**Hand-over after the visit: driverless floor scrubber-dryer**

The customer runs warehouses and wants their floors washed and dried at night without an operator. They would take about 300 machines a year, at a mid-market price.

**Work**
- Scrub a path at least 450 mm wide and leave it dry, in bends too.
- 34 litres of clean and 34 litres of waste water.
- 1 m/s, and ramps up to 8° with a full tank.
- Two hours per charge. Their fleet is 24 V, and the charging plan allows a mean draw of 500 W.

**Room**
- Aisles and parking bays are 1.0 m wide. The bays are 1.0 m long, under shelves at 1.2 m.
- Dry mass 140 kg, for their tail lifts.

**Dock (already built)**
- Two charging poles on the centreline, 756 and 789 mm above the floor, 29 V and 50 A.
- A G1/2 water nozzle 702 mm up, 22 mm to the robot's left.
- Waste water drops into a tray under the robot's front half.

**Safety**
- People, pallets and loading-bay edges are about. From full speed it must stop short of them, also on a floor it has just wetted.
- Low objects must be noticed on contact.
- IEC 63327 applies.

**Care**
- A cleaner changes the brushes and rinses the tanks without tools.
- One person can push a dead machine out of the way.
- Everything underneath lives in dirty water and detergent.

# The design

## What the ramp and the wet floor ask

Adding up the parts gives an estimated 156 kg dry. Water only moves from one tank to the other, so the robot runs at 190 kg.

- **Ramp:** 190 × 9.81 × sin 8° = 259 N, plus 2 % rolling drag, makes 296 N. On 200 mm wheels that is 14.8 N m each.
- **Wet stop from 1 m/s:** with friction 0.25 and two thirds of the weight on braked wheels, 1² / (2 × 9.81 × 0.25 × 0.66) = 0.31 m. Sensing and brake delay add 0.1 m.
- **Tank support:** both tanks may be full at once, 335 N of water each.

## Layout: which wheels drive, and what trails

| Choice | Taken | Rejected, and why |
|---|---|---|
| Drive | Two driven wheels near the middle, 670 mm apart | One driven wheel at the nose carries about 260 N. At friction 0.4 it pulls 104 N; the ramp needs 296 N |
| Scrubbing | Two 250 mm discs side by side | One 500 mm disc on the same centre would run through the front caster |
| Drying | Squeegee swinging ±30° on a pin at the axle line | A fixed bar 345 mm behind the axle meets its path 19° askew in a 1 m bend |
| Plan shape | Octagon with 160 mm corners | A square nose sweeps 632 mm from the turning centre; this one sweeps 546 mm |
| Covers | Vacuum-formed | Injection moulding needs large steel tools for 300 sets a year |

At work the tyres carry about 1340 N with water aboard. Brush deck and squeegee rest on the floor with their own weight, and one unsprung swivel caster at the front takes the rest, so the robot stands level. Two sprung casters behind the axle stop it tipping backward. They hang 3 mm clear, so on the flat they take nothing from the tyres. Unsprung casters there would lift the tyres at the foot of a ramp.

## Wheel drives

Each wheel has a 250 W servo, a 25:1 planetary gearbox and a spring-applied brake.

- Torque: 0.8 × 25 × 0.9 = 18 N m, against 14.8 needed. The gearbox is rated at 40 N m.
- Speed: 3000 rpm / 25 gives 1.26 m/s.
- Brakes: 1.3 × 25 / 0.1 = 325 N per wheel, so two hold the 259 N of the ramp.

The wheel runs on its own axle in two 6005 bearings, so the gearbox carries torque only. With 670 N on a tyre 20 mm outside the outer bearing, that bearing takes 670 × 52 / 32 = 1.09 kN. A side force of 400 N at the floor adds 400 × 100 / 32 = 1.25 kN, still well within its static rating of about 6.5 kN.

A handle at the rear opens both brakes for pushing. While it is pulled, a switch keeps the drives off.

## Keeping brushes and blades on the floor

The deck hangs on four 150 mm links, and a 500 N actuator lifts it 64 mm. Deck, links and actuator weigh an estimated 18 kg, or 177 N. At work the actuator's pin rides in a slot, so the deck presses with its own weight, roughly 88 N a disc. At friction 0.4 and a mean radius of 80 mm that takes 2.8 N m; each motor gives 6.

The squeegee hangs on an arm with a parallel tie rod, so its blades keep their angle at any height. Its 9 kg (estimated) act 253 mm from the pivot and the actuator 84 mm from it: 88 × 253 / 84 = 265 N, against 750 N. Two small wheels limit how far the blades lie over. Open slots let the bar pull free if it snags.

## Seeing edges, people and low things

Above creep speed, the low laser stops the robot when something enters an 800 mm field, and the edge sensors see a drop 770 mm ahead of the front caster. Both exceed the 410 mm wet stop on the level. Within 1500 mm of an obstacle the robot creeps at 0.15 m/s.

The bumper trips after 3 mm and has 17 mm left. From creep speed the robot stops in an estimated 13 mm on a damp floor.

A safety relay drops the drive contactor and the torque of both drives. It also stops the robot above creep speed in reverse, and wherever a tilt sensor beside it finds the nose more than 4° down. Laser, scanner, tilt sensor, cameras, sonars, relay, drives, pump, valves and suction fan are bought.

## Materials and processes at 300 a year

| Pieces | Material | Process, and what it asks |
|---|---|---|
| Base, brackets, bulkheads, hoops | S235 | Laser, brake, weld; few sheet gauges, one bend radius each |
| Sills, cross beams | S235 square tube | Sawn; sills drilled for rivet nuts |
| Brush deck, squeegee, arm | Stainless 304 | Laser, roll or bend; passivated against detergent |
| Tank shelf, electronics tray, dark panels | 5052 | Laser and brake |
| Covers, skirts, bumper skins | ABS | Vacuum-formed; rounded edges, trimmed along the draw |
| Tanks | HDPE | Rotationally moulded; 6 mm wall, ribs |
| Hubs, wheel rims, bearing spacers | 6061 | Turned |
| Clevis pins | Phosphor bronze | Turned; does not gall in stainless forks |
| Dock, camera and sonar bezels | PC-ABS, ABS | Injection-moulded; even walls, draft |
| Blades, splash skirts | Natural rubber, EPDM | Laser-cut |

The base is a 4.76 mm plate on 31.75 mm square tubes. Two bulkheads stand on it and carry shelf, electronics and covers.

## Water, air and power

The tanks stand side by side; 34 litres leave 80 mm of air under each top. The fan draws through the waste tank, past a debris basket and a float shut-off.

A 24 V, 50 Ah battery holds 1200 Wh, and two hours at 500 W use 83 % of it. It slides out to the right once side panel, skirt and strap are off.

Electrics sit high behind the front panel under a hood. Leads enter from below, in loops that shed drips. Drain hose and isolator have separate rear corners. Plugs on the cleaning board differ in series or number of ways, so a lead fits only its own kind of output.

## Building and servicing it

1. Weld and coat the base; fit casters and wheel drives.
2. Hang the squeegee arm and the bench-built brush deck, then fit strainer, drain valve and bumper.
3. Fit pump and water valve, bulkheads, shelf, tanks, fan, squeegee and pipes.
4. Fit the electronics, roof frame and battery, then the covers.

The bumper corners are doors on magnets. A hand reaches in and pulls the brush off its three magnets. The lid opens over two screw caps for rinsing.

## Check against the brief

The model that follows still lacks the changes named below: floor laser, tail strip, lighter frame and pipes, the rear casters' springs, the bumper's stop on wet ramps, sealing grades, and the tipping sum all hold up its release.

| Target | Verdict |
|---|---|
| Scrub path 450 mm | Met: about 500 mm |
| Dry in bends | To be tested; below about 690 mm radius the squeegee is on its stop |
| 34 + 34 litres | Volume met; the shelf's sag under two full tanks is to be tested |
| 1 m/s | Met: gearing allows 1.26 |
| 8° ramp | Torque met with the tools raised, 18 against 14.8 N m; scrubbing uphill to be tested. Grip isn't shown: at a wet ramp's foot the empty robot's tyres would spin, so the rear casters' springs have to change |
| 2 h, 24 V, 500 W | Two hours met: 990 of 1200 Wh. The mean draw isn't shown: the estimated 495 W lies only 1 % under the limit, so it has to be measured |
| 1.0 m aisle and bay, 1.2 m shelf | Met driving straight: 896 wide, about 903 long, 1080 high |
| 140 kg dry | **Missed:** 156 kg estimated, and about 1 kg more with floor laser and tail strip. Bulkheads, hoops and roof frame have to change from steel to aluminium, which saves about 14 of their 22 kg, battery tray, straps and fan bracket too, for 2 kg, and the stainless suction and exhaust pipes to plastic, for 1.5 kg. At 139.5 kg that leaves no margin, so the parts have to be weighed and their stiffness worked out. The lighter robot also has an estimated 150 N less on its tyres at a ramp's foot, where climbing empty would then ask for friction of 0.8, so the springs of the rear casters have to be worked out with it |
| Dock positions | Met: poles on the centreline at 756 and 789 mm, water at 702 mm and 22 mm to the left, drain 278 mm ahead of the middle |
| Stop short on a wet floor | People and edges: met on the level by calculation, 410 mm against the 770 mm seen; **missed** at full speed down a wet 8° ramp, so map and tilt sensor hold it to creep there. Empty pallets, which lie below the laser: **missed**, as nothing on the safety relay sees them |
| Low contact | Met driving forward, from 48 mm above the floor: trips after 3 mm. The robot stops within the bumper's travel only from creep speed, and down a wet 8° ramp not even then: there it takes about 60 mm, and the bumper has 17 mm left. A slower creep there or a longer bumper travel has to be worked out. **Missed** in reverse: its tail has no bumper. The safety relay holds reverse to creep, but a contact strip on it still has to cover the tail, low enough to meet a 145 mm pallet yet clear of the swinging squeegee, within the 97 mm of length that the bay leaves |
| IEC 63327 | To be assessed before release, above all whether the bought laser and sensors are reliable enough for the stops that hang on them |
| Tool-free care | Met for brushes; the tank caps, 212 mm across, have to be tilted out between lid and frame, which is to be tested |
| Pushed by one person | To be tested |
| Dirty water and detergent underneath | Not shown: deck and squeegee are stainless, but the base is painted mild steel, hubs and wheel rims are uncoated aluminium, which alkaline detergent attacks, and wheel servos and actuators have no sealing grade yet. That grade has to be set, the aluminium protected, and both finishes tested in detergent |
| Mid-market price | Not costed; parts and labour at 300 a year have to be added up first |

Weak spots, all still open:

- **Ramp foot, empty:** the sprung casters leave the tyres an estimated 420 N. The full slope asks 243 N, so friction of 0.58: a dry floor. On a wet one the tyres would spin, so the rear casters' springs have to change, and the sum has to be done for a full tank too.
- **Rocking:** hard drive tips the robot about 1° onto the rear casters. A push above an estimated 165 N at 0.9 m takes them to their stops. What push then tips it over, above all nose up on an 8° ramp, has to be worked out.
- **Down a wet ramp:** the braked tyres hold little more than the slope pulls, so a stop from 1 m/s takes 1² / (2 × 9.81 × (0.25 × 0.66 × cos 8° − sin 8°)), about 2 m. So the robot creeps there, and stops in an estimated 0.06 m. Its map slows it before the ramp begins, and the tilt sensor holds it to creep from 4° on. At 4° a stop from 1 m/s takes 0.54 m and 0.1 m of delay, still within the 770 mm that the edge sensors see. If the map fails, the tilt sensor acts only once the robot is on the ramp, and the stop takes the 2 m. So the floor laser asked for below must also slow the robot ahead of a ramp. Whether the tyres grip on a wet 8° has to be tested.
- **Low things at full speed:** an empty pallet is about 145 mm high and lies under the low laser's plane. Only sonars and cameras can slow the robot for it, and these do not act on the safety relay. If they miss it, the bumper meets it at up to 1 m/s. A second laser, tilted to sweep the floor across the full width more than 640 mm ahead of the bumper (the wet stop at 4° down), has to act on the safety relay above creep speed, and must not take a ramp's foot for a pallet.
- **Flush bumper corners:** walls and posts can meet the covers too, so these rely on the laser and on a limit to drive force. Whether that limit, a rise of 80 N, spares people and covers has to be tested.
- **Turning:** a turn on the spot needs about 1.1 m, so the robot backs out of a 1.0 m aisle, at creep: 20 m take over two minutes. In bends a squeegee roller reaches 500 mm off centre, which leaves no room in such an aisle. Whether the buyer can work with both has still to be asked.

design.py (build123d, millimetres) builds the pieces and their assembly, and ends with product, the parts list, where each made piece names the folder of its shop programs. Its other words: bodies: what moves as one, the first standing still; joins: how the copies of a body hold; joints: a tree, each at 0 in the pose drawn; stops: copies that meet at the end of a range; loops: pins that close a linkage; couples: gears, screws, belts and cables; rolls: how it runs on the floor; springs: their two ends; cables: drawn only; order: each copy with the way it comes from, and how far; show: about six seconds of the product at work; along: threaded on before the wire is fixed; carries: the load of its use; yearly: how many are made in a year; spec: the ratings, loads, sizes and flows of such a product; drives: what moves each axis; tools: tool points with their payload; unit: two parts of one bought reducer or screw. Part 1 of 6:

FILE: design.py
"""Autonomous industrial scrubber-dryer: differential drive, two disc brushes, trailing squeegee, two 34 l tanks."""
import math
from functools import cache

from build123d import *


# The nose points to -y, and the robot's left is +x.

# ---- Stock sheet with its inside bend radius, and clearance holes by screw size
T12, T19, T30, T48, T64 = 1.21, 1.9, 3.04, 4.76, 6.35
BEND_R = {T12: 1.5, T19: 2.5, T30: 4, T48: 6}
EDGE_BREAK = 0.25  # brushed onto the cut edges that a hand meets
CLEAR = {3: 3.4, 4: 4.5, 5: 5.5, 6: 6.6, 8: 9}
CLINCH, RIVET_NUT_D = {3: 4.2, 4: 5.4, 5: 6.4, 6: 8.7}, 7  # holes for self-clinching fasteners and for M5 rivet nuts
WELD_NUT_HOLE = 10.5  # takes the collar of a DIN 929 M8 weld nut

# ---- Skin: an octagon in plan, with a faceted roof and a waist above the bumper
HALF_W, NOSE, CORNER = 400, 445, 160
FACE_X, SIDE_Y = HALF_W - CORNER, NOSE - CORNER
WALL, SEAM, TRIM_R, CREASE_R, VALLEY_R = 3.5, 1.5, 4, 10, 4
TOE_Z, FOOT_Z, BUMPER_Z, SLOT_Z, CHIN_Z, BELT_Z = 48, 68, 223, 254, 298, 338
SHOULDER_Z, LEDGE_Z, BROW_Z, ROOF_Z, HEIGHT = 905, 930, 1005, 1027, 1080
ROOF_X, WAIST, TOE_IN, SCOOP = 280, 22, 18, 12
ROOF_RUN = (HALF_W - ROOF_X) / (ROOF_Z - SHOULDER_Z)
LEDGE_X, BROW_X = HALF_W - ROOF_RUN * (LEDGE_Z - SHOULDER_Z), HALF_W - ROOF_RUN * (BROW_Z - SHOULDER_Z)
SCOOP_TIP = (283, -363, 945)
LEDGE_FALL = 0.15  # draft on the ledge and brow of the roof
RECESS, RECESS_LOW, RECESS_HIGH, RECESS_X, WING_LOW, WING_HIGH = 24, 391, 846, 381, 558, 679
NOTCH_X, NOTCH_W, NOTCH_Z, NOTCH_DEEP = 151, 88, 860, 14
POCKET_Y, POCKET_Z, POCKET_CUT, POCKET_DEEP, POCKET_RAMP = (-103, 230), (443, 752), 52, 20, 34
LID_SEAM, GRIP_Y, GRIP_X, PULL_W, PULL_L, PULL_DEEP, PULL_SPLAY = (-7, -2.5), (75, 205), 349, 196, 26, 18, 1.2
SKIRT_Y, WAIST_END, TAIL_Z = -165, (185, 278), 183
SKIRT_ARCH = [(62, TOE_Z - 10), (108, 100), (172, 168), (SIDE_Y, TAIL_Z)]
CENTRE_X, CENTRE_PROUD, CENTRE_DEEP, BUMPER_END_X, SLOT_END = 94, 10, 27, 107, 165
# The bumper trips after 3 and gives 17 more, while its flanks slide inside the skirts. From the creep speed of 0.15 m/s the robot stops in 13 on a damp floor
BUMPER_TRAVEL, BUMPER_TRIP, BUMPER_IN = 20, 3, 7

# ---- Fittings on the skin; on a corner the first figure runs from the crease of the nose
SONAR_W, SONAR_H, SONAR_RIM, SONAR_PROUD = 27, 50, 3.5, 3
SONAR_Z, SONAR_X, SONAR_S, SONAR_Y, SKIRT_SONAR = 128, 194, 48, -219, (98, 174)
CHEVRON = [(1, 904), (221, 904), (200, 884), (55, 873), (55, 852), (213, 696), (222, 681), (199, 681), (1, 847)]
LENS_T, HATCH_T, WINDOW_T = 2, 3, 2
HATCH, HATCH_SCREW = [(84, 65), (98, 43), (148, 43), (235, 113), (256, 197), (100, 197), (78, 163)], (222, 119)
EYE_Z, EYE_W, EYE_H, EYE_RIM, EYE_PROUD, EYE_DEEP = 903, 156, 46, 7, 3, 36.5
DOCK_W, DOCK_LOW, DOCK_HIGH, DOCK_CUT, DOCK_RIM, DOCK_T, DOCK_POCKET = 156, 641, 820, 30, 13, 7, 4
PORT_W, PORT_H, PORT_Z, PORT_DEEP = 92, 50, 702, 50
CONTACT_W, CONTACT_H, CONTACT_Z = 60, 19, (756, 789)
PANEL_END, PANEL_SEAM, PANEL_PULL, PANEL_SCREW_X, HOOP_Z = 179, 143, (12, 84), 212, (427, 810)  # the corner screws keep off the bends
WING_SCREWS = [(130, 532), (130, 705)]
FLANK_SCREWS = [(-262, HOOP_Z[0]), (269, 592)]
CHIN_ARCH = [(168, CHIN_Z - 10), (139, 330)]
BUMPER_PULL_X, BUMPER_PULL_Z, BUMPER_PULL_DEEP = 125, (113, 183), 3
LOW_LIDAR = (-195, -366)
TURRET_Y, TURRET_D = -115, 62

# ---- Behind the skin: windows, standoffs and controls
SERVICE_WINDOW = [(222, 441), (340, 585), (340, 652), (222, 796), (52, 796), (40, 804)]
HATCH_WINDOW, COVER_SCREW_X = (330, 40, 972), 130
LIGHT_WINDOW = [(6, 900), (210, 900), (199, 888), (50, 877), (50, 851), (210, 693), (201, 685), (6, 848)]
LIGHT_BOARD = [(8, 900), (208, 900), (208, 850), (104, 850), (208, 746), (208, 684), (196, 684), (8, 842)]
LIGHT_HOLES, LIGHT_PLUG, PCB_T = [(78, 858), (186, 866), (190, 745)], (150, 856), 1.6
STANDOFF_H, CONTACT_T, CONTACT_PITCH, CONTACT_THREAD, TERMINAL_D, TERMINAL_H, BEZEL_WALL, PORT_X = 15, 12, 36, 7, 12, 12, 2.5, 22
BEZEL_R, PORT_R, CONTACT_CHAMFER = BEZEL_WALL / 2, 2.5, 1  # the bezels' inside corners are rounded with half their wall
DOCK_SCREWS = [(x, z) for x in (-73.5, 73.5) for z in (685, 780)]
DRAFT, EYE_LUG, EYE_LUG_W, EYE_SCREW, CAMERA_PITCH, PORT_CAMERA_PITCH, FILM = 1, 14, 110, (92, -19), 45, 20, 0.05
CONTROLS_S, BUTTON_X, BUTTON_HOLE, SCREEN, SCREEN_PITCH = 85, 170, 22.5, (200, 130), (186, 100)
SERVICE = [(170, 318), (170, 378), (50, 318), (110, 318)]  # charging socket, isolator, brake release and sounder, on the dry left rear corner
HOSE_OUT_S, HOSE_OUT_Z, HOSE_OUT_D, HOSE_CLIP_Z, HOSE_OFF = 70, 360, 33, 860, 30  # the drain has the right rear corner to itself
HINGE_X, HINGE_W, HINGE_R, HINGE_PITCH, HINGE_REACH, LEAF_T, LID_OPEN, LID_STRIP = 170, 48, 6, 30, 20, 3, 90, (500, 60)
HINGE_Y, HINGE_Z = LID_SEAM[0] - 3, ROOF_Z - WALL - T30
TURRET_BASE_D, TURRET_BASE_T, TURRET_HOLE, TURRET_PCD, LIDAR_PCD = 88, 10, 16, 76, 44

# ---- Frame
BASE_Z, BASE_IN, BASE_BACK, BASE_END = 250, 35, 14, 272
UNDER_Z = BASE_Z - T48
TUBE, TUBE_WALL, SILL_HALF, BEAM_Y = 31.75, 2, 266, (-40, 250)
BULK_X, BULK_Y, BULK_TOP, BULK_FLANGE, BULK_POST = 365, 250, 900, 40, 36
BULK_WINDOWS, BULK_BOLT_X, BULK_BOLT_Y = [(295, 455), (525, 625), (670, 855)], (-300, -80, 80, 300), 224
SHELF_Z, SHELF_X, SHELF_FLANGE, SHELF_SCREW_X, SHELF_SCREW_Z = 493, 350, 36, (-250, 0, 250), 469
RAIL_Z, RAIL_H, RAIL_HALF, RAIL_SCREW_Y, RAIL_PITCH = 872, 36, 245, 226, 18
BRACE_Z, BRACE_W, STUD_Z, STUD_HOLE = (470, 770), 20, (380, 838), 12
BRIDGE_Y, BOW_Y, ARCH_SCREW_IN = (-165, HINGE_Y - HINGE_R - 1), (170, 210), 10
BOW_RIB, BOW_RIB_END, BOW_RIB_LEG = 15, 6, 165
HOOP_H, HOOP_SCREW_Y = 26, (218, 233)
BRACKET_X, BRACKET_W, BRACKET_LEG, SKIRT_BRACKET_Y, SKIRT_BRACKET, SKIRT_BRACKET_PITCH = 345, 30, 30, (-110, 200), (50, 90), 30
LINER_Y, LINER_X, LINER_H, LINER_FOOT, LINER_FOOT_X = -308, 335, 52, 26, 195
LINER_HOLE, LIDAR_LEAD_Z, LINER_SCREWS = 20, 24, [(x, -292) for x in (-180, 180)]
VISOR_X, VISOR_Y, LOW_LIDAR_PITCH = 160, -432, 48
# The edge sensors look out through the laser's slot, at the floor 770 ahead of the front caster and just outside the tyres' tracks
EDGE_X, EDGE_H, EDGE_DIP, EDGE_SPLAY, EDGE_EAR, EDGE_SENSOR, EDGE_PITCH = 255, 60, 22, 8, (50, 36), (40, 26, 14), 30
CARRIER_Z, CARRIER_EDGE, CARRIER_X, CARRIER_HALF = (185, 105), 15, 70, 180
HORN_Z, HORN_H, BUMPER_BOW = 180, 50, (6, 36)  # the carrier's horns reach round the corners; the bow lies so far inside the skin
DOOR_X, DOOR_Y, DOOR_OPEN = HALF_W - BUMPER_IN - WALL - HINGE_R, SKIRT_Y - WALL - HINGE_R, 90
DOOR_PAD_X, DOOR_PAD_S, DOOR_MAGNET_X = 165, (60, 160), 200
GUIDE_X, GUIDE_L, GUIDE_SEAT, GUIDE_PLAY, GUIDE_FLANGE, LUG_W, LUG_DEEP, LUG_TAB = 130, 60, 14, 0.8, 18, 56, 42, (16, 36)
SWITCH_D, SWITCH_GAP, SWITCH_EDGE = 12, 2, 2  # a switch drops out when the guide screw's head is SWITCH_EDGE past its axis
CARRIER_Y = -NOSE + WALL + STANDOFF_H + T30
SPRING_ROOM = GUIDE_L - GUIDE_FLANGE - T48
LUG_Y, SWITCH_AT = CARRIER_Y + SPRING_ROOM, T48 + GUIDE_FLANGE + BUMPER_TRIP - SWITCH_EDGE
SWITCH_IN = LUG_W / 2 - 8 - SWITCH_GAP
SWITCH_STEPS = [(SWITCH_D, -SWITCH_IN, 0), (18, 0, 4), (10.5, 4, 22)]
FRONT_DROP, REAR_DROP, REAR_SONAR_Z = (88, 145), (130, 215), 225
GROMMET_D, GROMMETS = 25, [(235, -110), (-235, -110), (0, 192), (215, -185), (180, -266), (-180, -266)]
CLIP_H, CLIP_X, SHELF_CLIP_X, SHELF_CLIP_Y = 14, 335, 217, (-115, 20)

# ---- Wheel drives; lengths run outward from the gearbox's face
AXLE_Y, WHEEL_D, WHEEL_W, WHEEL_X, RIM_D, CHEEK_X, CHEEK_R, GUSSET = 45, 200, 50, 335, 160, 270, 62, 85
GEAR_RATIO, GEAR_L, MOTOR_L, SERVO_PCD, SERVO_PILOT, SERVO_SHAFT, KEY = 25, 80, 125, 70, 50, 14, 5
KEY_L, KEY_AT, GEAR_PILOT_L, SERVO_INSIDE = 25, 18, 5, [(28, -68, -18), (42, -88, -84), (34, -106, -104.5)]  # magnets, brake disc, code disc
SERVO_PLUG, LEVER_AT, LEVER_L, LEVER_TURN, RELEASE_PULL = -45, -95, 72, 12, 15
RELEASE_COLLAR = (18, -52 - RELEASE_PULL, -45 - RELEASE_PULL)
RELEASE_SWITCH = (RELEASE_COLLAR[0] / 2 + SWITCH_GAP + SWITCH_IN, RELEASE_COLLAR[1] + BUMPER_TRIP - SWITCH_EDGE)
LEVER_X = CHEEK_X - GEAR_L + LEVER_AT
HUB_D, HUB_FLANGE_D, HUB_FLANGE, HUB_L, HUB_PCD = 58, 110, 16, 60, 90
BEARING_BORE, BEARING_D, BEARING_W, BEARING_AT = 25, 47, 12, (7, 39)
SEAL_BORE, SEAL_D, SEAL_W = 30, 40, 7
AXLE_FLANGE_D, AXLE_FLANGE, WHEEL_PCD, RIM_WEB = 59, (62, 72), 45, 8
CASTERS, CASTER_H, CASTER_D, CASTER_TRAIL, CASTER_PITCH = [(0, -352), (215, 200), (-215, 200)], 120, 75, 22, 64
CASTER_BOX, CASTER_BOX_Y, CASTER_CROWN = 124, (-44, 55), CASTER_H - 12.05
NOSE_RIB_H, NOSE_RIB_TURN, NOSE_RIB_SNIPE, STAY_RELIEF, STAY_RELIEF_H, STAY_RELIEF_R = (35, 30), 9, 6, (36, 52, 90), 22, 20
NOSE_RIB_X, NOSE_RIB_Y = (CASTER_BOX - T64) / 2, CASTERS[0][1] + CASTER_BOX_Y[1] + (T48 - T64 / 2) * math.tan(math.radians(NOSE_RIB_TURN))
# The robot stands on the rigid front caster and the tyres, which carry 1050 N empty and 1340 N full. The rear pair only guard against tipping:
# they hang clear of the floor, bear 200 N each before they give, and 300 N after the 25 of travel that the foot of an 8 degree ramp needs
REAR_BOX, REAR_CASTER_GAP = (116, 84), 3
CASTER_PIVOT, CASTER_EYE, CASTER_SWING, CASTER_SPRING_X, CASTER_SPRING_D, CASTER_SEAT = (-28, 50), 7, 28, 31, 20, 44

# ---- Brush deck and its lift
DECK_Y, DECK_Z, DECK_X, DECK_R, DECK_RIM, DECK_LIFT = -150, 66, 200, 132, 30, 64
DECK_TOP = DECK_Z + T30
RUBBER, CLAMPED, BAND_H, BAND_SCREW_X, BAND_SCREW_ANGLE = 3, 2.5, 22, (-180, -60, 60, 180), 20
FRINGE_T, FRINGE_CLAMPED, FRINGE_Z, FRINGE_PITCH, FRINGE_SLIT = 2, 1.7, 4, 20, 2.2
BRUSH_X, BRUSH_D, BRUSH_TOP, BRISTLE, BRUSH_SHAFT, BRUSH_MOTOR_PCD, BRUSH_MOTOR_H, MOTOR_HOLE = 126, 250, 45, 27, 15, 104, 155, 104
BRUSH_HUB_D, BRUSH_HUB_T, BRUSH_PILOT, BRUSH_HUB_Z, BRUSH_PCD, MAGNET_D, MAGNET_T = 100, 9, 40, (38, 61), 72, 20, 3
PILOT_L, PILOT_LAND, PILOT_TIP, DRIVE_PIN_L, DRIVE_HOLE = 16, 3, 29, 14, 11
BRUSH_KEY_L, MAGNET_SEAT, NOZZLE_Y, NOZZLE_H = 20, MAGNET_D + 0.2, DECK_Y - 58, 8
LINK_L, LINK_W, LINK_Y, LINK_Z, STAY_D, TOWER_L = 150, 24, -313, (142, 198), 19.05, 46
LINK_DROP = math.degrees(math.asin(DECK_LIFT / 2 / LINK_L))
LINK_END_Y, LINK_END_Z = LINK_Y + LINK_L * math.cos(math.radians(LINK_DROP)), [z - DECK_LIFT / 2 for z in LINK_Z]
LINK_X, PIVOT_L = CASTER_BOX / 2 + 1.6, 10
PIN_D, PIN_PLAY, END_PLAY, BUSH_D, FORK_IN, RAM_EYE = 10, 0.05, 0.8, 12, 38.1, 20
PIN_SLOT, DECK_FLOAT, TAIL_FLOAT = PIN_D + 0.3, 36, 40
FORK_X = FORK_IN / 2 + T30
RAM_Y, DECK_RAM_Z = -120, (97, 397)

# ---- Squeegee
SWING, KING_D, KING_FLANGE_D, KING_FLANGE, KING_PCD, KING_BUSH_D, BLOCK_Y, BLOCK_H = 30, 20, 56, 10, 40, 23, (-31.8, 19), 80
BLOCK_TOP = UNDER_Z - KING_FLANGE - 1.7
KING_END, KING_THREAD = BLOCK_TOP - BLOCK_H - 1.5, 17
YOKE = [(-50, 232), (-50, 205), (-32, 153), (26, 81), (54, 81), (64, 150), (64, 232)]
YOKE_BOLTS, SPRING_AT, EYE_BOLT, BUFFER_D, BUFFER_ARM, POST_D, POST_L = [(-22, 168), (-22, 204)], (AXLE_Y + 38, 218), 14, 20, 42, 15.875, 30
ARM_PIVOT, ARM_PIN, TAIL_RAM, TAIL_STROKE = (85, 95), (252, 95), (90, 190), 20
ARM_X, ARM_Z, ARM_Y, ARM_WEB_END, ARM_HEEL, FOOT_Y = FORK_X + 0.4 + T30, (62, 110), (70, 357), 296, 80, 312
TAIL_RAM_L = math.dist(TAIL_RAM, ARM_PIN)
TAIL_RAM_TILT = math.degrees(math.atan2(ARM_PIN[0] - TAIL_RAM[0], TAIL_RAM[1] - ARM_PIN[1]))
BAR_Y, BAR_TOP, BAR_GAP, BAR_WALL, BAR_SCREWS = 390, 65, 40, 30, 6
BAR_UNDER = BAR_TOP - T48
ROLL, ROLL_Y, ROLL_Z, ROLL_BLOCK = 3, 338, BAR_TOP + T48 + DECK_RAM_Z[0] - DECK_TOP, (2 * FORK_X, FORK_IN - 0.6, FORK_IN)
# Arm and tie rod are a parallelogram, so the bar keeps its pitch at any height. A sixth of a turn of the rod moves the blades' tips 1 against their middle
PITCH_RISE, TIE_RISE, TIE_D, TIE_HEAD, BALL_W, BALL = 14, 44, 6, 8.2, 9, (12.7, 5)
PITCH_PIN = (ROLL_Y, ROLL_Z + PITCH_RISE)
TIE_L, TIE_TILT = math.dist(ARM_PIVOT, PITCH_PIN), math.degrees(math.atan2(PITCH_PIN[1] - ARM_PIVOT[1], PITCH_PIN[0] - ARM_PIVOT[0]))
LAY_OVER = 2  # the blades are drawn straight; at work the bar's weight lays them over by this much, until the tail wheels bear
BAR_ARCS = {-1: (1030, 25.25), 1: (780, 34.4)}  # radius and half angle of the channel's front and rear face, which all but meet at the tips
SUCTION_D, SUCTION_WALL, STUB_H, CUFF_BORE, CUFF_D = 38.1, 1.5, 45, 36, 45  # a 38 mm suction cuff stretches over the tube
KNOB_X, KNOB_Y, END_ROLLER, END_ROLLER_D = 75, 386, (414, 258), 68
TAIL_WHEEL, TAIL_WHEEL_D, FORK_Y, FORK_BOLT_Z, FORK_SETTING = (260, 408), 50, 364, (82, 98), (-2, 8)
TAIL_AXLE_Z = TAIL_WHEEL_D / 2 + LAY_OVER

# ---- Tanks, water and air
TANK_X, TANK_W, TANK_L, TANK_H, TANK_WALL, TANK_R = 158, 310, 416, 400, 6, 25  # 34 l leave 80 of air under the top
TANK_TOP = SHELF_Z + TANK_H
RIB_Z, RIB_W, RIB_DEEP, RIB_R, FLOOR_RIB_Y, FLOOR_RIB_END, FLOOR_RIB_DEEP = (100, 200, 300), 20, 14, 15, (-115, -40, 35), -125, 10
STRAP_Y, STRAP_W, STRAP_DEEP, STRAP_SCREW_X = -100, 28, 10, 329
SUMP, SUMP_D, SUMP_H, OUTLET_D, DRAIN_D, DRAIN_HOLE, DRAIN_DROP, DRAIN_REACH = (-60, 120), 70, 8, 21.5, 32, 40, 28, 44
MOUTH_Y, MOUTH_D, NECK_D, NECK_H, CAP_SKIRT = 50, 176, 200, 24, 23
NECK_PITCH, THREAD_Z, THREAD_H, THREAD_CREST, CAP_PLAY, GASKET_D = 8, 11, 2.5, 1.5, 0.3, NECK_D + 2
FOAM_T, FOAM_FITTED, WASHER_T, WASHER_FITTED, STRAP_PLAY = 6, 4, 2, 1.6, 1.5
LEVEL_AT, FILL_AT, VENT_AT, VENT_RISE, SENSOR_BOSS_H = (-80, -158), (-10, -158), (100, -158), 45, 10
PIPE_X, PIPE_Y, PIPE_SEAL_D, PIPE_R, PIPE_SPAN, PIPE_LEG, PIPE_Z = 100, 152, 48, 76, 256, 116, 790
PIPE_SHORT = 73  # the leg in the tank ends this much higher
FAN_Y, RISER_Y, PIPE_CLAMP_Z = 331, 303, 875
PIPE_TURNS = [math.degrees(math.asin((y - PIPE_Y) / PIPE_SPAN)) for y in (FAN_Y, RISER_Y)]
FAN_X, HOSE_X = (s * PIPE_X - TANK_X + PIPE_SPAN * math.cos(math.radians(turn)) for s, turn in zip((1, -1), PIPE_TURNS))
ELBOW_LEG, ELBOW_GRIP, INLET_TURN, EXHAUST_X, EXHAUST_L, FAN_OUTLET_Z, BASKET_L = 50, 18, -62, 258, 408, 24, 140
FAN_SHELF_Z, FAN_PCD, FAN_SCREW_Z, FAN_SCREW_PITCH, MOUNT_H = 668, 120, 642, 110, 15
# The battery lies on its side. With the right side panel, skirt and the strap off, it slides out under the drain tee and its hose
BATTERY, BATTERY_Y, BATTERY_SCREW_X, BATTERY_STRAP_W, BATTERY_TONGUE, BATTERY_WALL = (330, 190, 175), 10, 186, 60, 40, 110
BATTERY_POLES = [(x, -BATTERY[1] / 2 - 10, 150) for x in (-145, -115)]
WATER_X, WATER_Z, PUMP_Y, VALVE_Y, WATER_PITCH = 305, 285, 0, -125, 76
# Strainer and drain valve hang under the base plate, behind the doors; drain and overflow fall into the dock's tray
STRAINER_AT, STRAINER_BARBS, DRAIN_AT, OVERFLOW_AT, HUNG_PITCH = (236, -272), 28, (-290, -278), (306, -278), 60

# ---- Electronics tray: each unit's x, z, width, height and depth
TRAY_X, TRAY_Z, TRAY_RIM, TRAY_ROOF, TRAY_SCREW_Z = 280, (490, 890), 17, 60, (512, 868)
TRAY_SCREWS = [(x, z) for x in (-EXHAUST_X, EXHAUST_X) for z in TRAY_SCREW_Z]  # in the rear bulkhead, one of these holes takes the exhaust's clamp
TRAY_Y = -BULK_Y - T30
HOOD_DEEP, HOOD_Z, HOOD_RISE, HOOD_SCREWS = 80, (500, 894), 12, [(s * 262, z) for z in (620, 780) for s in (1, -1)]
HOOD_X, HOOD_Y, HOOD_LAP, HOOD_TONGUE, HOOD_SWING, HOOD_CLIP_Y = TRAY_X + 8, TRAY_Y - HOOD_DEEP - T12, 6, 8, 25, -308
HOOD_WINDOW = [(253, HOOD_Z[0]), (253, 722), (222, 775), (222, 871)]
UNITS = {"Contactor": ([(48, 565), (-126, 565)], 50, 56, 55), "Main fuse": ([(-211, 565)], 60, 36, 32), "Bus bar": ([(-42, 565)], 56, 56, 42),
         "Fuse block": ([(175, 565)], 130, 70, 40), "Servo drive": ([(-132, 700), (-215, 700)], 52, 38, 32), "Converter": ([(-35, 700)], 80, 70, 42),
         "Controller": ([(-130, 830)], 170, 80, 50), "Safety relay": ([(50, 830)], 90, 80, 56), "Router": ([(180, 830)], 110, 76, 34)}
EAR, EAR_T = 8, 3
TILT_AT, TILT_SENSOR = (-20, 863), (40, 36, 15)  # between controller and safety relay
# The hood shields the router, so its antenna sticks under the plastic roof, 50 ahead of the steel bridge
ANTENNA, ANTENNA_X, ANTENNA_CLEAR, SMA_AT, SMA_D, SMA_L = (100, 22, 6), 190, 50, (0, -20), 6.35, 10
BOARD_AT, BOARD, BOARD_PITCH, BOARD_LIFT = (150, 700), (170, 100), (158, 88), 12 - T30
BOARD_PLUGS = {"deck ram": (-58, -41), "tail ram": (-38, -41), "drain": (-18, -41), "pump": (2, -41), "valve": (22, -41), "stop": (40, -41), "supply": (58, -41),
               "bus": (-58, 42), "waste level": (-36, 42), "clean level": (-16, 42), "right light": (4, 42), "left light": (22, 42), "motor speeds": (52, 42)}

BOTTOM = (Align.CENTER, Align.CENTER, Align.MIN)
TOP = (Align.CENTER, Align.CENTER, Align.MAX)
SIDES = (1, -1)
UP, DOWN, FORE, AFT, LEFT, RIGHT = (0, 0, 1), (0, 0, -1), (0, -1, 0), (0, 1, 0), (1, 0, 0), (-1, 0, 0)
HERE, ABOUT, OVER = Location(), Rot(0, 0, 180), Rot(180, 0, 0)
ROOT_HALF, CREASE = math.sqrt(0.5), math.tan(math.pi / 8)


def polar(radius, angle):
    return radius * math.cos(math.radians(angle)), radius * math.sin(math.radians(angle))


def ring_of(diameter, count, start=45):
    return [polar(diameter / 2, start + 360 * k / count) for k in range(count)]


def grid(dx, dy, x=0, y=0):
    return [(x + i * dx / 2, y + j * dy / 2) for i in SIDES for j in SIDES]


def both_sides(half):
    """An outline from its +x half."""
    return [*half, *((-x, y) for x, y in reversed(half))]


def at(point, z_dir=(0, 0, 1), x_dir=None):
    return Plane(origin=point, x_dir=x_dir, z_dir=z_dir).location


def spots(plane, points, lift=0):
    """Places on a plane or in a frame, lifted along its normal."""
    frame = plane.location if isinstance(plane, Plane) else plane
    return [frame * Pos(x, y, lift) for x, y in points]


# ================================================================ Features of the part being built

def disc(diameter, z0, z1, centre=(0, 0), mode=Mode.ADD):
    with Locations((*centre, z0)):
        Cylinder(diameter / 2, z1 - z0, align=BOTTOM, mode=mode)


def bore(diameter, z0, z1, centre=(0, 0)):
    disc(diameter, z0, z1, centre, Mode.SUBTRACT)


def block(x, y, z, mode=Mode.ADD):
    """A box between limits; a single figure is a width about the origin."""
    spans = [v if isinstance(v, tuple) else (-v / 2, v / 2) for v in (x, y, z)]
    with Locations(tuple((a + b) / 2 for a, b in spans)):
        Box(*(abs(b - a) for a, b in spans), mode=mode)


def boss(place, diameter, length):
    with Locations(place):
        Cylinder(diameter / 2, length, align=BOTTOM)


def holes(places, diameter, reach=12):
    """Holes along each place's z, reaching so far to both sides."""
    with Locations(*places):
        Cylinder(diameter / 2, 2 * reach, mode=Mode.SUBTRACT)


def countersinks(places, size):
    """Seats for ISO 10642 heads."""
    holes(places, CLEAR[size], 6)
    with Locations(*places):
        Cone(size / 2, 1.12 * size, 0.62 * size, align=TOP, mode=Mode.SUBTRACT)


def lead_in(part, size, *rims):
    """Chamfers the round edges given as (diameter, z)."""
    circles = part.edges().filter_by(GeomType.CIRCLE)
    chamfer([e for e in circles for d, z in rims if abs(2 * e.radius - d) < 0.01 and (e.arc_center - Vector(0, 0, z)).length < 0.01], size)


def level_edges(part, z):
    return part.edges().filter_by_position(Axis.Z, z - 0.01, z + 0.01)


def creases(part):
    """The edges at which two faces meet at an angle."""
    normals = {}
    for face in part.faces():
        for edge in face.edges():
            normals.setdefault(edge, []).append(face.normal_at(edge @ 0.5))
    return [edge for edge, pair in normals.items() if (pair[0] - pair[-1]).length > 0.05]


def break_edges(sheet, thickness, size):
    """Breaks a sheet piece's outline and openings on both sides, but not its screw holes; size 0 leaves it as the laser cuts it."""
    if size:
        cuts = [edge for edge in creases(sheet) if abs(edge.length - thickness) > 0.01]
        screw_holes = {edge for face in sheet.faces() for wire in face.inner_wires() if wire.length < 35 for edge in wire.edges()}
        chamfer([edge for edge in cuts if edge not in screw_holes], size)


def outline(plane, corners, radius=0):
    with BuildSketch(plane) as sketch:
        Polygon(*corners, align=None)
        if radius:
            fillet(sketch.vertices(), radius)
    return sketch.sketch


def oblong(plane, centres, width, height, radius=None, angle=0):
    """Rounded rectangles, or slots with round ends if no radius is given."""
    with BuildSketch(plane) as sketch:
        with Locations(*centres):
            if radius:
                RectangleRounded(width, height, radius, rotation=angle)
            else:
                SlotOverall(max(width, height), min(width, height), rotation=angle + 90 * (height > width))
    return sketch.sketch


def hexagon(across_flats, z):
    with BuildSketch(Plane.XY.offset(z)) as sketch:
        RegularPolygon(across_flats / 2, 6, major_radius=False)
    return sketch.sketch


def cut_through(sketch, reach=700):
    extrude(sketch, reach, both=True, mode=Mode.SUBTRACT)


def bent(plane, line, thickness):
    """The section of a bent sheet: line runs along one face, and the metal lies to its left."""
    near = [Vector(*p) for p in line]
    ways = [(b - a).normalized() for a, b in zip(near, near[1:])]
    lefts = [Vector(-w.Y, w.X) for w in ways]
    far = [p + (a + b) * (thickness / (1 + a.dot(b))) for p, a, b in zip(near, [lefts[0], *lefts], [*lefts, lefts[-1]])]
    with BuildSketch(plane) as section:
        Polygon(*near, *reversed(far), align=None)
        for k in range(1, len(near) - 1):
            inner, outer = (far[k], near[k]) if ways[k - 1].cross(ways[k]).Z > 0 else (near[k], far[k])
            fillet(section.vertices().sort_by_distance(inner)[0], BEND_R[thickness])
            fillet(section.vertices().sort_by_distance(outer)[0], BEND_R[thickness] + thickness)
    return section.sketch


def channel(plane, half, floor, rim, thickness):
    """A U section by its outside: the web at floor, the legs ending at rim."""
    line = [(-half, rim), (-half, floor), (half, floor), (half, rim)]
    return bent(plane, line if rim > floor else line[::-1], thickness)


def hat(plane, half, height, reach, thickness):
    """A strap's section by its inside, with a foot on each side."""
    return bent(plane, both_sides([(-reach, 0), (-half, 0), (-half, height)]), thickness)


def across(y):
    """The upright plane at y, for sketches in x and z; its normal points forward."""
    return Plane.XZ.offset(-y)


# ================================================================ The skin

def facet(point, normal):
    return Plane(origin=point, z_dir=normal)


def facet_through(a, b, c, outward):
    normal = (Vector(b) - Vector(a)).cross(Vector(c) - Vector(a))
    return facet(a, normal if normal.dot(Vector(outward)) > 0 else -normal)


def flipped(planes, x=1, y=1):
    return [facet((p.origin.X * x, p.origin.Y * y, p.origin.Z), (p.z_dir.X * x, p.z_dir.Y * y, p.z_dir.Z)) for p in planes]


def faceted(planes, inset=0):
    """The solid that lies behind all the facets, each moved in by inset."""
    solid = Solid.make_box(2400, 2400, 2400, Plane((-1200, -1200, -1200)))
    for plane in planes:
        solid = solid.split(plane.offset(-inset), Keep.BOTTOM)
    return solid


def front_face(depth=0):
    """The nose, for sketches in x and z; its normal points out."""
    return Plane((0, depth - NOSE, 0), x_dir=(1, 0, 0), z_dir=(0, -1, 0))


def corner_face(side, depth=0):
    """A front corner, for sketches from the crease of the nose."""
    return Plane((side * FACE_X, -NOSE, 0), x_dir=(1, side, 0), z_dir=(side, -1, 0)).offset(-depth)


def side_face(side, depth=0):
    return Plane((side * (HALF_W - depth), 0, 0), x_dir=(0, side, 0), z_dir=(side, 0, 0))


def slope_face(depth=0):
    """The roof's front slope, for sketches up from the shoulder."""
    return Plane((0, -NOSE, SHOULDER_Z), x_dir=(1, 0, 0), z_dir=(0, SHOULDER_Z - ROOF_Z, CORNER)).offset(-depth)


def nose_line(depth, end):
    """In plan, the +x half of a line that lies depth inside nose and corner and ends so far along the corner."""
    tip = corner_face(1, depth).from_local_coords((end, 0))
    return [(tip.X, tip.Y), (FACE_X - depth * CREASE, depth - NOSE)]


def seen_from_front(place):
    return place.position.X, place.position.Z


def walls(z0=0, in0=0, z1=1, in1=0, narrow=0):
    """Facets of nose, corners and flanks that lie in0 inside the plan at z0 and in1 at z1; narrow moves the flanks further in."""
    plan = [front_face(), corner_face(1), corner_face(-1), side_face(1, narrow), side_face(-1, narrow)]
    return [facet(p.from_local_coords((0, z0, -in0)), p.z_dir + Vector(0, 0, (in1 - in0) / (z1 - z0))) for p in plan]


def roof():
    left = [facet_through((FACE_X, -NOSE, SHOULDER_Z), (HALF_W, -SIDE_Y, SHOULDER_Z), (ROOF_X, -SIDE_Y, ROOF_Z), (1, -1, 1))]
    return [slope_face(), *left, *flipped(left, -1)]


def recess_walls():
    """The bevel round the dark panel."""
    crease, wing_y = FACE_X - RECESS * CREASE, RECESS_X - FACE_X - NOSE
    left = [facet_through((FACE_X, -NOSE, RECESS_LOW), (RECESS_X, wing_y, WING_LOW), (crease, RECESS - NOSE, RECESS_LOW + RECESS), (0, 0, -1)),
            facet_through((FACE_X, -NOSE, RECESS_HIGH), (RECESS_X, wing_y, WING_HIGH), (crease, RECESS - NOSE, RECESS_HIGH - RECESS), (0, 0, 1)),
            facet((RECESS_X, wing_y, 0), (0.15, 1, 0))]
    return [facet((0, -NOSE, RECESS_LOW), (0, 1, -1)), facet((0, -NOSE, RECESS_HIGH), (0, 1, 1)), *left, *flipped(left, -1)]


def blend(form, inset, reach=1100):
    """Grows a faceted core out to inset under the skin, which rounds its ridges, and fillets its valleys."""
    offset(amount=CREASE_R - inset)
    Box(2 * reach, 2 * reach, 2 * reach, mode=Mode.INTERSECT)
    normals = {}
    for face in form.faces():
        for edge in face.edges().filter_by(lambda e: e.length > 0.001 and max(map(abs, e @ 0.5)) < reach - 1):
            normals.setdefault(edge, []).append(face.normal_at(edge @ 0.5))
    fillet([edge for edge, pair in normals.items() if (pair[0] - pair[-1]).length > 0.05], VALLEY_R + inset)


@cache
def end_form(inset, front):
    """The shape of the front or rear cover, running on past its trim lines."""
    ledge, brow = (LEDGE_X, -SIDE_Y, LEDGE_Z), (BROW_X, -SIDE_Y, BROW_Z)
    scoop = [facet(ledge, (-LEDGE_FALL, LEDGE_FALL, -1)), facet(SCOOP_TIP, (-1, 0.1, -1)),
             facet_through(brow, SCOOP_TIP, Vector(brow) + Vector(LEDGE_FALL, 0, -1), (-1, 0, 0))]
    notch = [facet((0, -NOSE, NOTCH_Z), (0, 1, 1)), facet((0, NOTCH_DEEP - NOSE, 0), (0, 1, 0)), facet((0, 0, RECESS_HIGH - RECESS), (0, 0, -1)),
             *(facet((NOTCH_X + s * NOTCH_W / 2, -NOSE, NOTCH_Z), (s, 1.6, 0.75)) for s in SIDES)]
    pull = [facet((0, -SIDE_Y, ROOF_Z - PULL_DEEP), (0, LEDGE_FALL, -1)), *(facet((s * PULL_W / 2, -SIDE_Y, ROOF_Z), (s, LEDGE_FALL, -PULL_SPLAY)) for s in SIDES)]
    with BuildPart() as form:
        add(faceted([*walls()[:3], *roof(), *(walls(CHIN_Z, WAIST, BELT_Z, 0)[:3] if front else [])], CREASE_R))
        add(faceted(recess_walls(), -CREASE_R) - faceted(walls()[:3], RECESS + CREASE_R), mode=Mode.SUBTRACT)
        for side in SIDES:
            add(faceted(flipped(scoop, side), -CREASE_R) - faceted(roof()[1:], SCOOP * 0.8 + CREASE_R), mode=Mode.SUBTRACT)
            if front:
                add(faceted(flipped(notch, side), -CREASE_R), mode=Mode.SUBTRACT)
        if front:
            add(faceted([*pull, facet((0, PULL_L - SIDE_Y, 0), AFT)], -CREASE_R), mode=Mode.SUBTRACT)
        blend(form, inset)
    return form.part


@cache
def roof_form(inset, front):
    """The shape of the top cover or the lid: a flat roof between two sunken slopes; the top cover has the back of the finger pull behind the hatch."""
    slope = facet((HALF_W, 0, SHOULDER_Z), (1, 0, ROOF_RUN))
    crown = [slope, facet((BROW_X, 0, BROW_Z), (1, 0, LEDGE_FALL))]
    ledge = [facet((LEDGE_X, 0, LEDGE_Z), (LEDGE_FALL, 0, 1))]
    pull = [facet((0, 0, ROOF_Z - PULL_DEEP), DOWN), facet((0, PULL_L - SIDE_Y, ROOF_Z), (0, 1, -0.3)),
            *(facet((s * PULL_W / 2, -SIDE_Y, ROOF_Z), (s, 1, -PULL_SPLAY)) for s in SIDES), *(facet((s * (PULL_W / 2 + PULL_L), 0, ROOF_Z), (s, 0, -0.3)) for s in SIDES)]
    with BuildPart() as form:
        for planes in (crown, [slope.offset(-SCOOP)], ledge):
            add(faceted([Plane.XY.offset(ROOF_Z), *planes, *flipped(planes, -1)], CREASE_R))
        if front:
            add(faceted(pull, -CREASE_R), mode=Mode.SUBTRACT)
        blend(form, inset)
    return form.part


@cache
def flank_form(inset):
    """The shape of the left side panel, with its shoulder and its eight-sided pocket."""
    (y0, y1), (z0, z1) = POCKET_Y, POCKET_Z
    pocket = [facet((HALF_W - POCKET_DEEP, 0, 0), (-1, 0, 0))]
    for s, y, z, run in ((-1, y0, z0, POCKET_DEEP), (1, y1, z1, POCKET_RAMP)):
        pocket += [facet((HALF_W, y, 0), (-1, s, 0)), facet((HALF_W, 0, z), (-run, 0, s * POCKET_DEEP)),
                   facet((HALF_W, y, z0 + POCKET_CUT), (-1.4, s, -1)), facet((HALF_W, y, z1 - POCKET_CUT), (-1.4, s, 1))]
    with BuildPart() as form:
        add(faceted([side_face(1), facet((HALF_W, 0, SHOULDER_Z), (1, 0, ROOF_RUN)), walls(CHIN_Z, WAIST, BELT_Z, 0)[3]], CREASE_R))
        add(faceted(pocket, -CREASE_R), mode=Mode.SUBTRACT)
        blend(form, inset)
    return form.part


@cache
def skirt_form(inset):
    """The shape of the left skirt, whose waist runs out toward the tail."""
    waist = [facet((HALF_W - WAIST, 0, 0), (-1, 0, 0)), facet((HALF_W, 0, BUMPER_Z), (BUMPER_Z - SLOT_Z, 0, -WAIST)),
             facet((HALF_W, 0, BELT_Z), (CHIN_Z - BELT_Z, 0, WAIST)), facet((HALF_W, WAIST_END[1], 0), (WAIST_END[0] - WAIST_END[1], WAIST, 0))]
    with BuildPart() as form:
        add(faceted([side_face(1), walls(TOE_Z, TOE_IN, FOOT_Z, 0)[3]], CREASE_R))
        add(faceted(waist, -CREASE_R), mode=Mode.SUBTRACT)
        blend(form, inset)
    return form.part


@cache
def bumper_form(inset):
    """The shape of the bumper: a band bevelled above and below, under the waist, with a finger pull at each side of its centre."""
    pull = [facet((BUMPER_PULL_X, -NOSE, 0), (0.55, 1, 0)), *(facet((BUMPER_PULL_X, -NOSE, z), (0.4, 1, 0.36 * s)) for z, s in zip(BUMPER_PULL_Z, (-1, 1)))]
    with BuildPart() as form:
        add(faceted([*walls(narrow=BUMPER_IN), *walls(TOE_Z, TOE_IN, FOOT_Z, 0, BUMPER_IN), *walls(BUMPER_Z, 0, SLOT_Z, WAIST, BUMPER_IN)], CREASE_R))
        add(faceted([*walls(0, WAIST, 1, WAIST, BUMPER_IN), facet((0, 0, SONAR_Z), (0, 0, -1))], CREASE_R))
        for side in SIDES:
            add(faceted(flipped([*pull, facet((0, BUMPER_PULL_DEEP - NOSE, 0), AFT), facet((CENTRE_X - 10, -NOSE, 0), (-0.55, 1, 0))], side), -CREASE_R), mode=Mode.SUBTRACT)
        blend(form, inset)
    return form.part


@cache
def centre_form(inset):
    """The shape of the bumper's centre, which stands proud of the corners."""
    front = [front_face(-CENTRE_PROUD), walls(TOE_Z, TOE_IN - CENTRE_PROUD, FOOT_Z, -CENTRE_PROUD)[0], walls(BUMPER_Z, -CENTRE_PROUD, SLOT_Z, WAIST - CENTRE_PROUD)[0]]
    with BuildPart() as form:
        add(faceted([*front, *(facet((s * CENTRE_X, -NOSE - CENTRE_PROUD, 0), (s, -0.3, 0)) for s in SIDES)], inset))
        fillet([e for e in form.edges() if abs(e.center().X) > 1 and e.bounding_box().min.Y < -NOSE], CREASE_R - inset)
    return form.part


# ================================================================ Covers: vacuum-formed ABS, trimmed along the draw

WING_SPOTS = [p for s in SIDES for p in spots(corner_face(s, RECESS), [(s * u, z) for u, z in WING_SCREWS])]
PANEL_SPOTS = spots(front_face(RECESS), [(s * PANEL_SCREW_X, z) for s in SIDES for z in HOOP_Z]) + WING_SPOTS
COVER_SPOTS = spots(front_face(RECESS), [(s * COVER_SCREW_X, z) for s in SIDES for z in HOOP_Z])
HATCH_SPOTS = spots(slope_face(), both_sides([HATCH_SCREW]))
BUTTON_SPOTS = spots(slope_face(), both_sides([(BUTTON_X, CONTROLS_S)]))
SCREEN_SPOTS = spots(slope_face(), grid(*SCREEN_PITCH, y=CONTROLS_S))
SERVICE_SPOTS = spots(corner_face(-1), [(-u, z) for u, z in SERVICE])
HOSE_OUT, HOSE_CLIP = spots(corner_face(1), [(HOSE_OUT_S, z) for z in (HOSE_OUT_Z, HOSE_CLIP_Z)])
REAR_SONARS = [face.location * Pos(u, REAR_SONAR_Z) for face, u in ((corner_face(1), SONAR_S), (front_face(), SONAR_X), (front_face(), -SONAR_X), (corner_face(-1), -SONAR_S))]
HINGE_HOLES = [s * HINGE_X + k * HINGE_PITCH / 2 for s in SIDES for k in SIDES]
ROOF_SPOTS = spots(Pos(0, HINGE_Y - HINGE_REACH, ROOF_Z), [(x, 0) for x in HINGE_HOLES])
LID_SPOTS = spots(Pos(0, HINGE_Y + HINGE_REACH, ROOF_Z), [(x, 0) for x in HINGE_HOLES])
TURRET = Pos(0, TURRET_Y, ROOF_Z)


def eye(plane, inset=0, z=0):
    """The six-sided outline of the camera bezel."""
    w, h = EYE_W / 2 - 1.3 * inset, EYE_H / 2 - inset
    return outline(plane, both_sides([(w - 0.8 * h, z - h), (w, z), (w - 0.8 * h, z + h)]), max(TRIM_R - inset, 1))


def bumper_sonars(side):
    return [*spots(front_face(), [(side * SONAR_X, SONAR_Z)]), *spots(corner_face(side), [(side * SONAR_S, SONAR_Z)]),
            *spots(side_face(side, BUMPER_IN), [(side * SONAR_Y, SONAR_Z)])]


@cache
def make_front_cover():
    with BuildPart() as cover:
        add(end_form(0, True))
        block(1000, (-500, -SIDE_Y), (CHIN_Z, HEIGHT), Mode.INTERSECT)
        add(end_form(WALL, True), mode=Mode.SUBTRACT)
        cut_through(outline(Plane.XZ, both_sides(SERVICE_WINDOW), 10))
        cut_through(oblong(Plane.XZ, [(0, HATCH_WINDOW[2])], *HATCH_WINDOW[:2], 8))
        cut_through(eye(Plane.XZ, -0.4, EYE_Z))
        cut_through(outline(Plane.XZ, both_sides(CHIN_ARCH), TRIM_R))
        for s in SIDES:
            cut_through(outline(Plane.XZ, [seen_from_front(corner_face(s).location * Pos(s * u, z)) for u, z in LIGHT_WINDOW], TRIM_R))
        holes(PANEL_SPOTS + HATCH_SPOTS, CLEAR[4], 5)
        countersinks(COVER_SPOTS, 4)
    return cover.part


@cache
def make_rear_cover():
    # The tail repeats the nose and carries the controls
    with BuildPart() as cover:
        add(end_form(0, False))
        block(1000, (-500, -SIDE_Y), (TAIL_Z, HEIGHT), Mode.INTERSECT)
        add(end_form(WALL, False), mode=Mode.SUBTRACT)
        cut_through(outline(Plane.XZ, both_sides(SERVICE_WINDOW), 10))
        cut_through(oblong(Plane.XZ, [seen_from_front(slope_face(WALL / 2).location * Pos(0, CONTROLS_S))], SCREEN[0] - 28, 68, TRIM_R))
        *sonars, hose = (seen_from_front(p * Pos(0, 0, -WALL / 2)) for p in (*REAR_SONARS, HOSE_OUT))
        cut_through(oblong(Plane.XZ, sonars[1:3], SONAR_W - 10, SONAR_H - 10))
        cut_through(oblong(Plane.XZ, sonars[::3], SONAR_W - 12.5, SONAR_H - 9))
        cut_through(oblong(Plane.XZ, [hose], HOSE_OUT_D - 6, HOSE_OUT_D + 1))
        holes(PANEL_SPOTS + SCREEN_SPOTS, CLEAR[4], 5)
        holes(BUTTON_SPOTS + SERVICE_SPOTS, BUTTON_HOLE, 5)  # 22 mm control devices, IEC 60947-5-1
        countersinks(COVER_SPOTS, 4)
    return cover.part


def roof_shell(y0, y1, front):
    with BuildPart() as shell:
        add(roof_form(0, front))
        block(2 * (LEDGE_X - 1), (y0, y1), (SHOULDER_Z, HEIGHT), Mode.INTERSECT)
        add(roof_form(WALL, front), mode=Mode.SUBTRACT)
    return shell.part


@cache
def make_top_cover():
    with BuildPart() as cover:
        add(roof_shell(SEAM - SIDE_Y, LID_SEAM[0], True))
        # The knuckles of the hinges lie flush in two notches
        cut_through(oblong(Plane.XY.offset(ROOF_Z), both_sides([(HINGE_X, HINGE_Y + HINGE_R)]), HINGE_W + 8, 4 * HINGE_R + 2, TRIM_R), 10)
        countersinks(ROOF_SPOTS, 4)
        holes(spots(TURRET, ring_of(TURRET_PCD, 3, 90)), CLEAR[4])
        holes([TURRET], TURRET_HOLE)
    return cover.part


@cache
def make_lid():
    with BuildPart() as lid:
        add(roof_shell(LID_SEAM[1], SIDE_Y - 2 * SEAM, False))
        # A finger notch in each lower edge
        cut_through(oblong(Plane.XY.offset(LEDGE_Z), both_sides([(GRIP_X + 25, sum(GRIP_Y) / 2)]), 50, GRIP_Y[1] - GRIP_Y[0], 6), 40)
        countersinks(LID_SPOTS, 4)
    return lid.part


@cache
def make_lid_strip():
    # Bonded under the lid, it spreads the hinges' torque
    with BuildPart() as strip:
        extrude(oblong(Plane.XY.offset(HINGE_Z), [(0, LID_SEAM[1] + 1 + LID_STRIP[1] / 2)], *LID_STRIP, 4), T30)
        holes(LID_SPOTS, CLEAR[4])
    return strip.part


@cache
def make_left_side_panel():
    end = SIDE_Y - SEAM
    with BuildPart() as panel:
        add(flank_form(0))
        block((LEDGE_X, 500), 2 * end, (CHIN_Z, HEIGHT), Mode.INTERSECT)
        add(flank_form(WALL), mode=Mode.SUBTRACT)
        cut_through(outline(Plane.YZ, [(SKIRT_Y - SEAM, SLOT_Z), (NOSE, SLOT_Z), (NOSE, BELT_Z + 2), (SKIRT_Y - SEAM, BELT_Z + 2)], TRIM_R))
        holes(spots(side_face(1), FLANK_SCREWS), CLEAR[4])
    return panel.part


@cache
def make_right_side_panel():
    with BuildPart() as panel:
        mirror(make_left_side_panel(), Plane.YZ)
    return panel.part

@cache
def make_left_skirt():
    with BuildPart() as skirt:
        add(skirt_form(0))
        block((0, 500), (SKIRT_Y, SIDE_Y - SEAM), (TOE_Z, BELT_Z), Mode.INTERSECT)
        add(skirt_form(WALL), mode=Mode.SUBTRACT)
        # The arch that the squeegee swings in
        cut_through(outline(Plane.YZ, [*SKIRT_ARCH, (NOSE, TAIL_Z), (NOSE, SKIRT_ARCH[0][1])], TRIM_R))
        cut_through(oblong(Plane.YZ, [SKIRT_SONAR], SONAR_W - 10, SONAR_H - 10))
    return skirt.part


@cache
def make_right_skirt():
    with BuildPart() as skirt:
        mirror(make_left_skirt(), Plane.YZ)
    return skirt.part


def corner_form(inset):
    """The bumper's shape with its left corner lying on the xy plane."""
    return bumper_form(inset).moved(corner_face(1).location.inverse())


@cache
def make_left_bumper_corner():
    # Each corner is a door to its brush, and opens by the finger pull
    rear_y = DOOR_Y + HINGE_R
    rows = [(TOE_IN, TOE_Z), (0, FOOT_Z), (0, BUMPER_Z), (WAIST, SLOT_Z)]
    inner = [((BUMPER_END_X - FACE_X + inset) * ROOT_HALF, z) for inset, z in rows]
    outer = [((CORNER - BUMPER_IN - inset + NOSE + rear_y) * ROOT_HALF, z) for inset, z in [*rows, (WAIST, CHIN_Z - 3)]]
    front, middle, flank = (corner_face(1).to_local_coords((p * Pos(0, 0, -WALL / 2)).position) for p in bumper_sonars(1))
    with BuildPart() as corner:
        add(corner_form(0))
        with BuildSketch(Plane.XY.offset(1)) as edge:
            Polygon(*reversed(inner), *outer, (SLOT_END, CHIN_Z - 3), (SLOT_END, SLOT_Z), align=None)
            fillet(edge.vertices().sort_by_distance((SLOT_END, SLOT_Z))[0], TRIM_R)
        extrude(amount=-CORNER, mode=Mode.INTERSECT)
        add(corner_form(WALL), mode=Mode.SUBTRACT)
        cut_through(oblong(Plane.XY, [(middle.X, SONAR_Z)], SONAR_W - 10, SONAR_H - 10))
        cut_through(oblong(Plane.XY, [(front.X, SONAR_Z), (flank.X, SONAR_Z)], SONAR_W - 12.5, SONAR_H - 9))
    return corner.part


@cache
def make_right_bumper_corner():
    with BuildPart() as corner:
        mirror(make_left_bumper_corner(), Plane.YZ)
    return corner.part


@cache
def make_corner_ledge():
    # The floor of the laser's slot at its end
    tip, crease = nose_line(WAIST, SLOT_END - TRIM_R - 1)
    rear = LINER_Y - T19 - BUMPER_TRAVEL - 1
    with BuildPart() as ledge:
        extrude(outline(Plane.XY, [crease, (tip[0] + rear - tip[1], rear), (crease[0], rear)], 1), HATCH_T / 2, both=True)
    return ledge.part


@cache
def make_bumper_centre():
    with BuildPart() as centre:
        add(centre_form(0))
        block(400, (-500, CENTRE_DEEP - CENTRE_PROUD - NOSE), (TOE_Z, SLOT_Z), Mode.INTERSECT)
        add(centre_form(WALL), mode=Mode.SUBTRACT)
    return centre.part


# ================================================================ Panels, lights and bezels

PANEL_Z = (RECESS_LOW + RECESS + 2 * SEAM, RECESS_HIGH - RECESS - 2 * SEAM)
WING_START = RECESS * CREASE + 1.5


def wing_rise(u):
    """How far the edge of a wing has closed in, so far along the corner."""
    return (WING_LOW - RECESS_LOW) / (RECESS_X - FACE_X) * ROOT_HALF * (u - WING_START)


def dark_panel():
    (low, high), end = PANEL_Z, PANEL_SEAM + 1
    with BuildPart() as panel:
        extrude(bent(Plane.XY.offset(low), both_sides(nose_line(RECESS, PANEL_SEAM)), T19), high - low)
        for s in SIDES:
            for z, way in ((low, 1), (high, -1)):
                cut_through(outline(corner_face(s, RECESS), [(s * WING_START, z), (s * end, z), (s * end, z + way * wing_rise(end))]), 3)
        holes(PANEL_SPOTS, CLEAR[4], 3)
    return panel.part


@cache
def make_panel_tip():
    # Stays on the cover; the panel is lifted off by the notch beside their seam
    half, start = (PANEL_Z[1] - PANEL_Z[0]) / 2, PANEL_SEAM + SEAM
    with BuildPart() as tip:
        extrude(outline(Plane.XY, [(u, s * (half - wing_rise(u))) for u, s in ((start, -1), (PANEL_END, -1), (PANEL_END, 1), (start, 1))], 1), T19)
        cut_through(oblong(Plane.XY, [(start, 0)], 2 * PANEL_PULL[0], PANEL_PULL[1], TRIM_R))
    return tip.part


@cache
def make_front_panel(edge=EDGE_BREAK):
    low, high = PORT_Z - PORT_H / 2 - 4, CONTACT_Z[1] + 6
    with BuildPart() as panel:
        add(dark_panel())
        cut_through(oblong(Plane.XZ, [(0, (low + high + 8) / 2)], PORT_W + 8, high + 8 - low, 2))
        holes(spots(front_face(RECESS), DOCK_SCREWS), CLEAR[3])
        break_edges(panel, T19, edge)
    return panel.part


@cache
def make_rear_panel(edge=EDGE_BREAK):
    with BuildPart() as panel:
        add(dark_panel())
        # Slots for the fan's cooling air
        cut_through(oblong(Plane.XZ, [(x, 560 + 20 * k) for x in (-115, 0, 115) for k in range(7)], 95, 6))
        break_edges(panel, T19, edge)
    return panel.part


@cache
def make_hatch():
    with BuildPart() as hatch:
        extrude(outline(Plane.XY, both_sides(HATCH), 3), HATCH_T)
        holes(spots(HERE, both_sides([HATCH_SCREW])), CLEAR[4])
    return hatch.part


@cache
def make_light_lens():
    with BuildPart() as lens:
        extrude(outline(Plane.XY, CHEVRON, 1.5), LENS_T)
    return lens.part
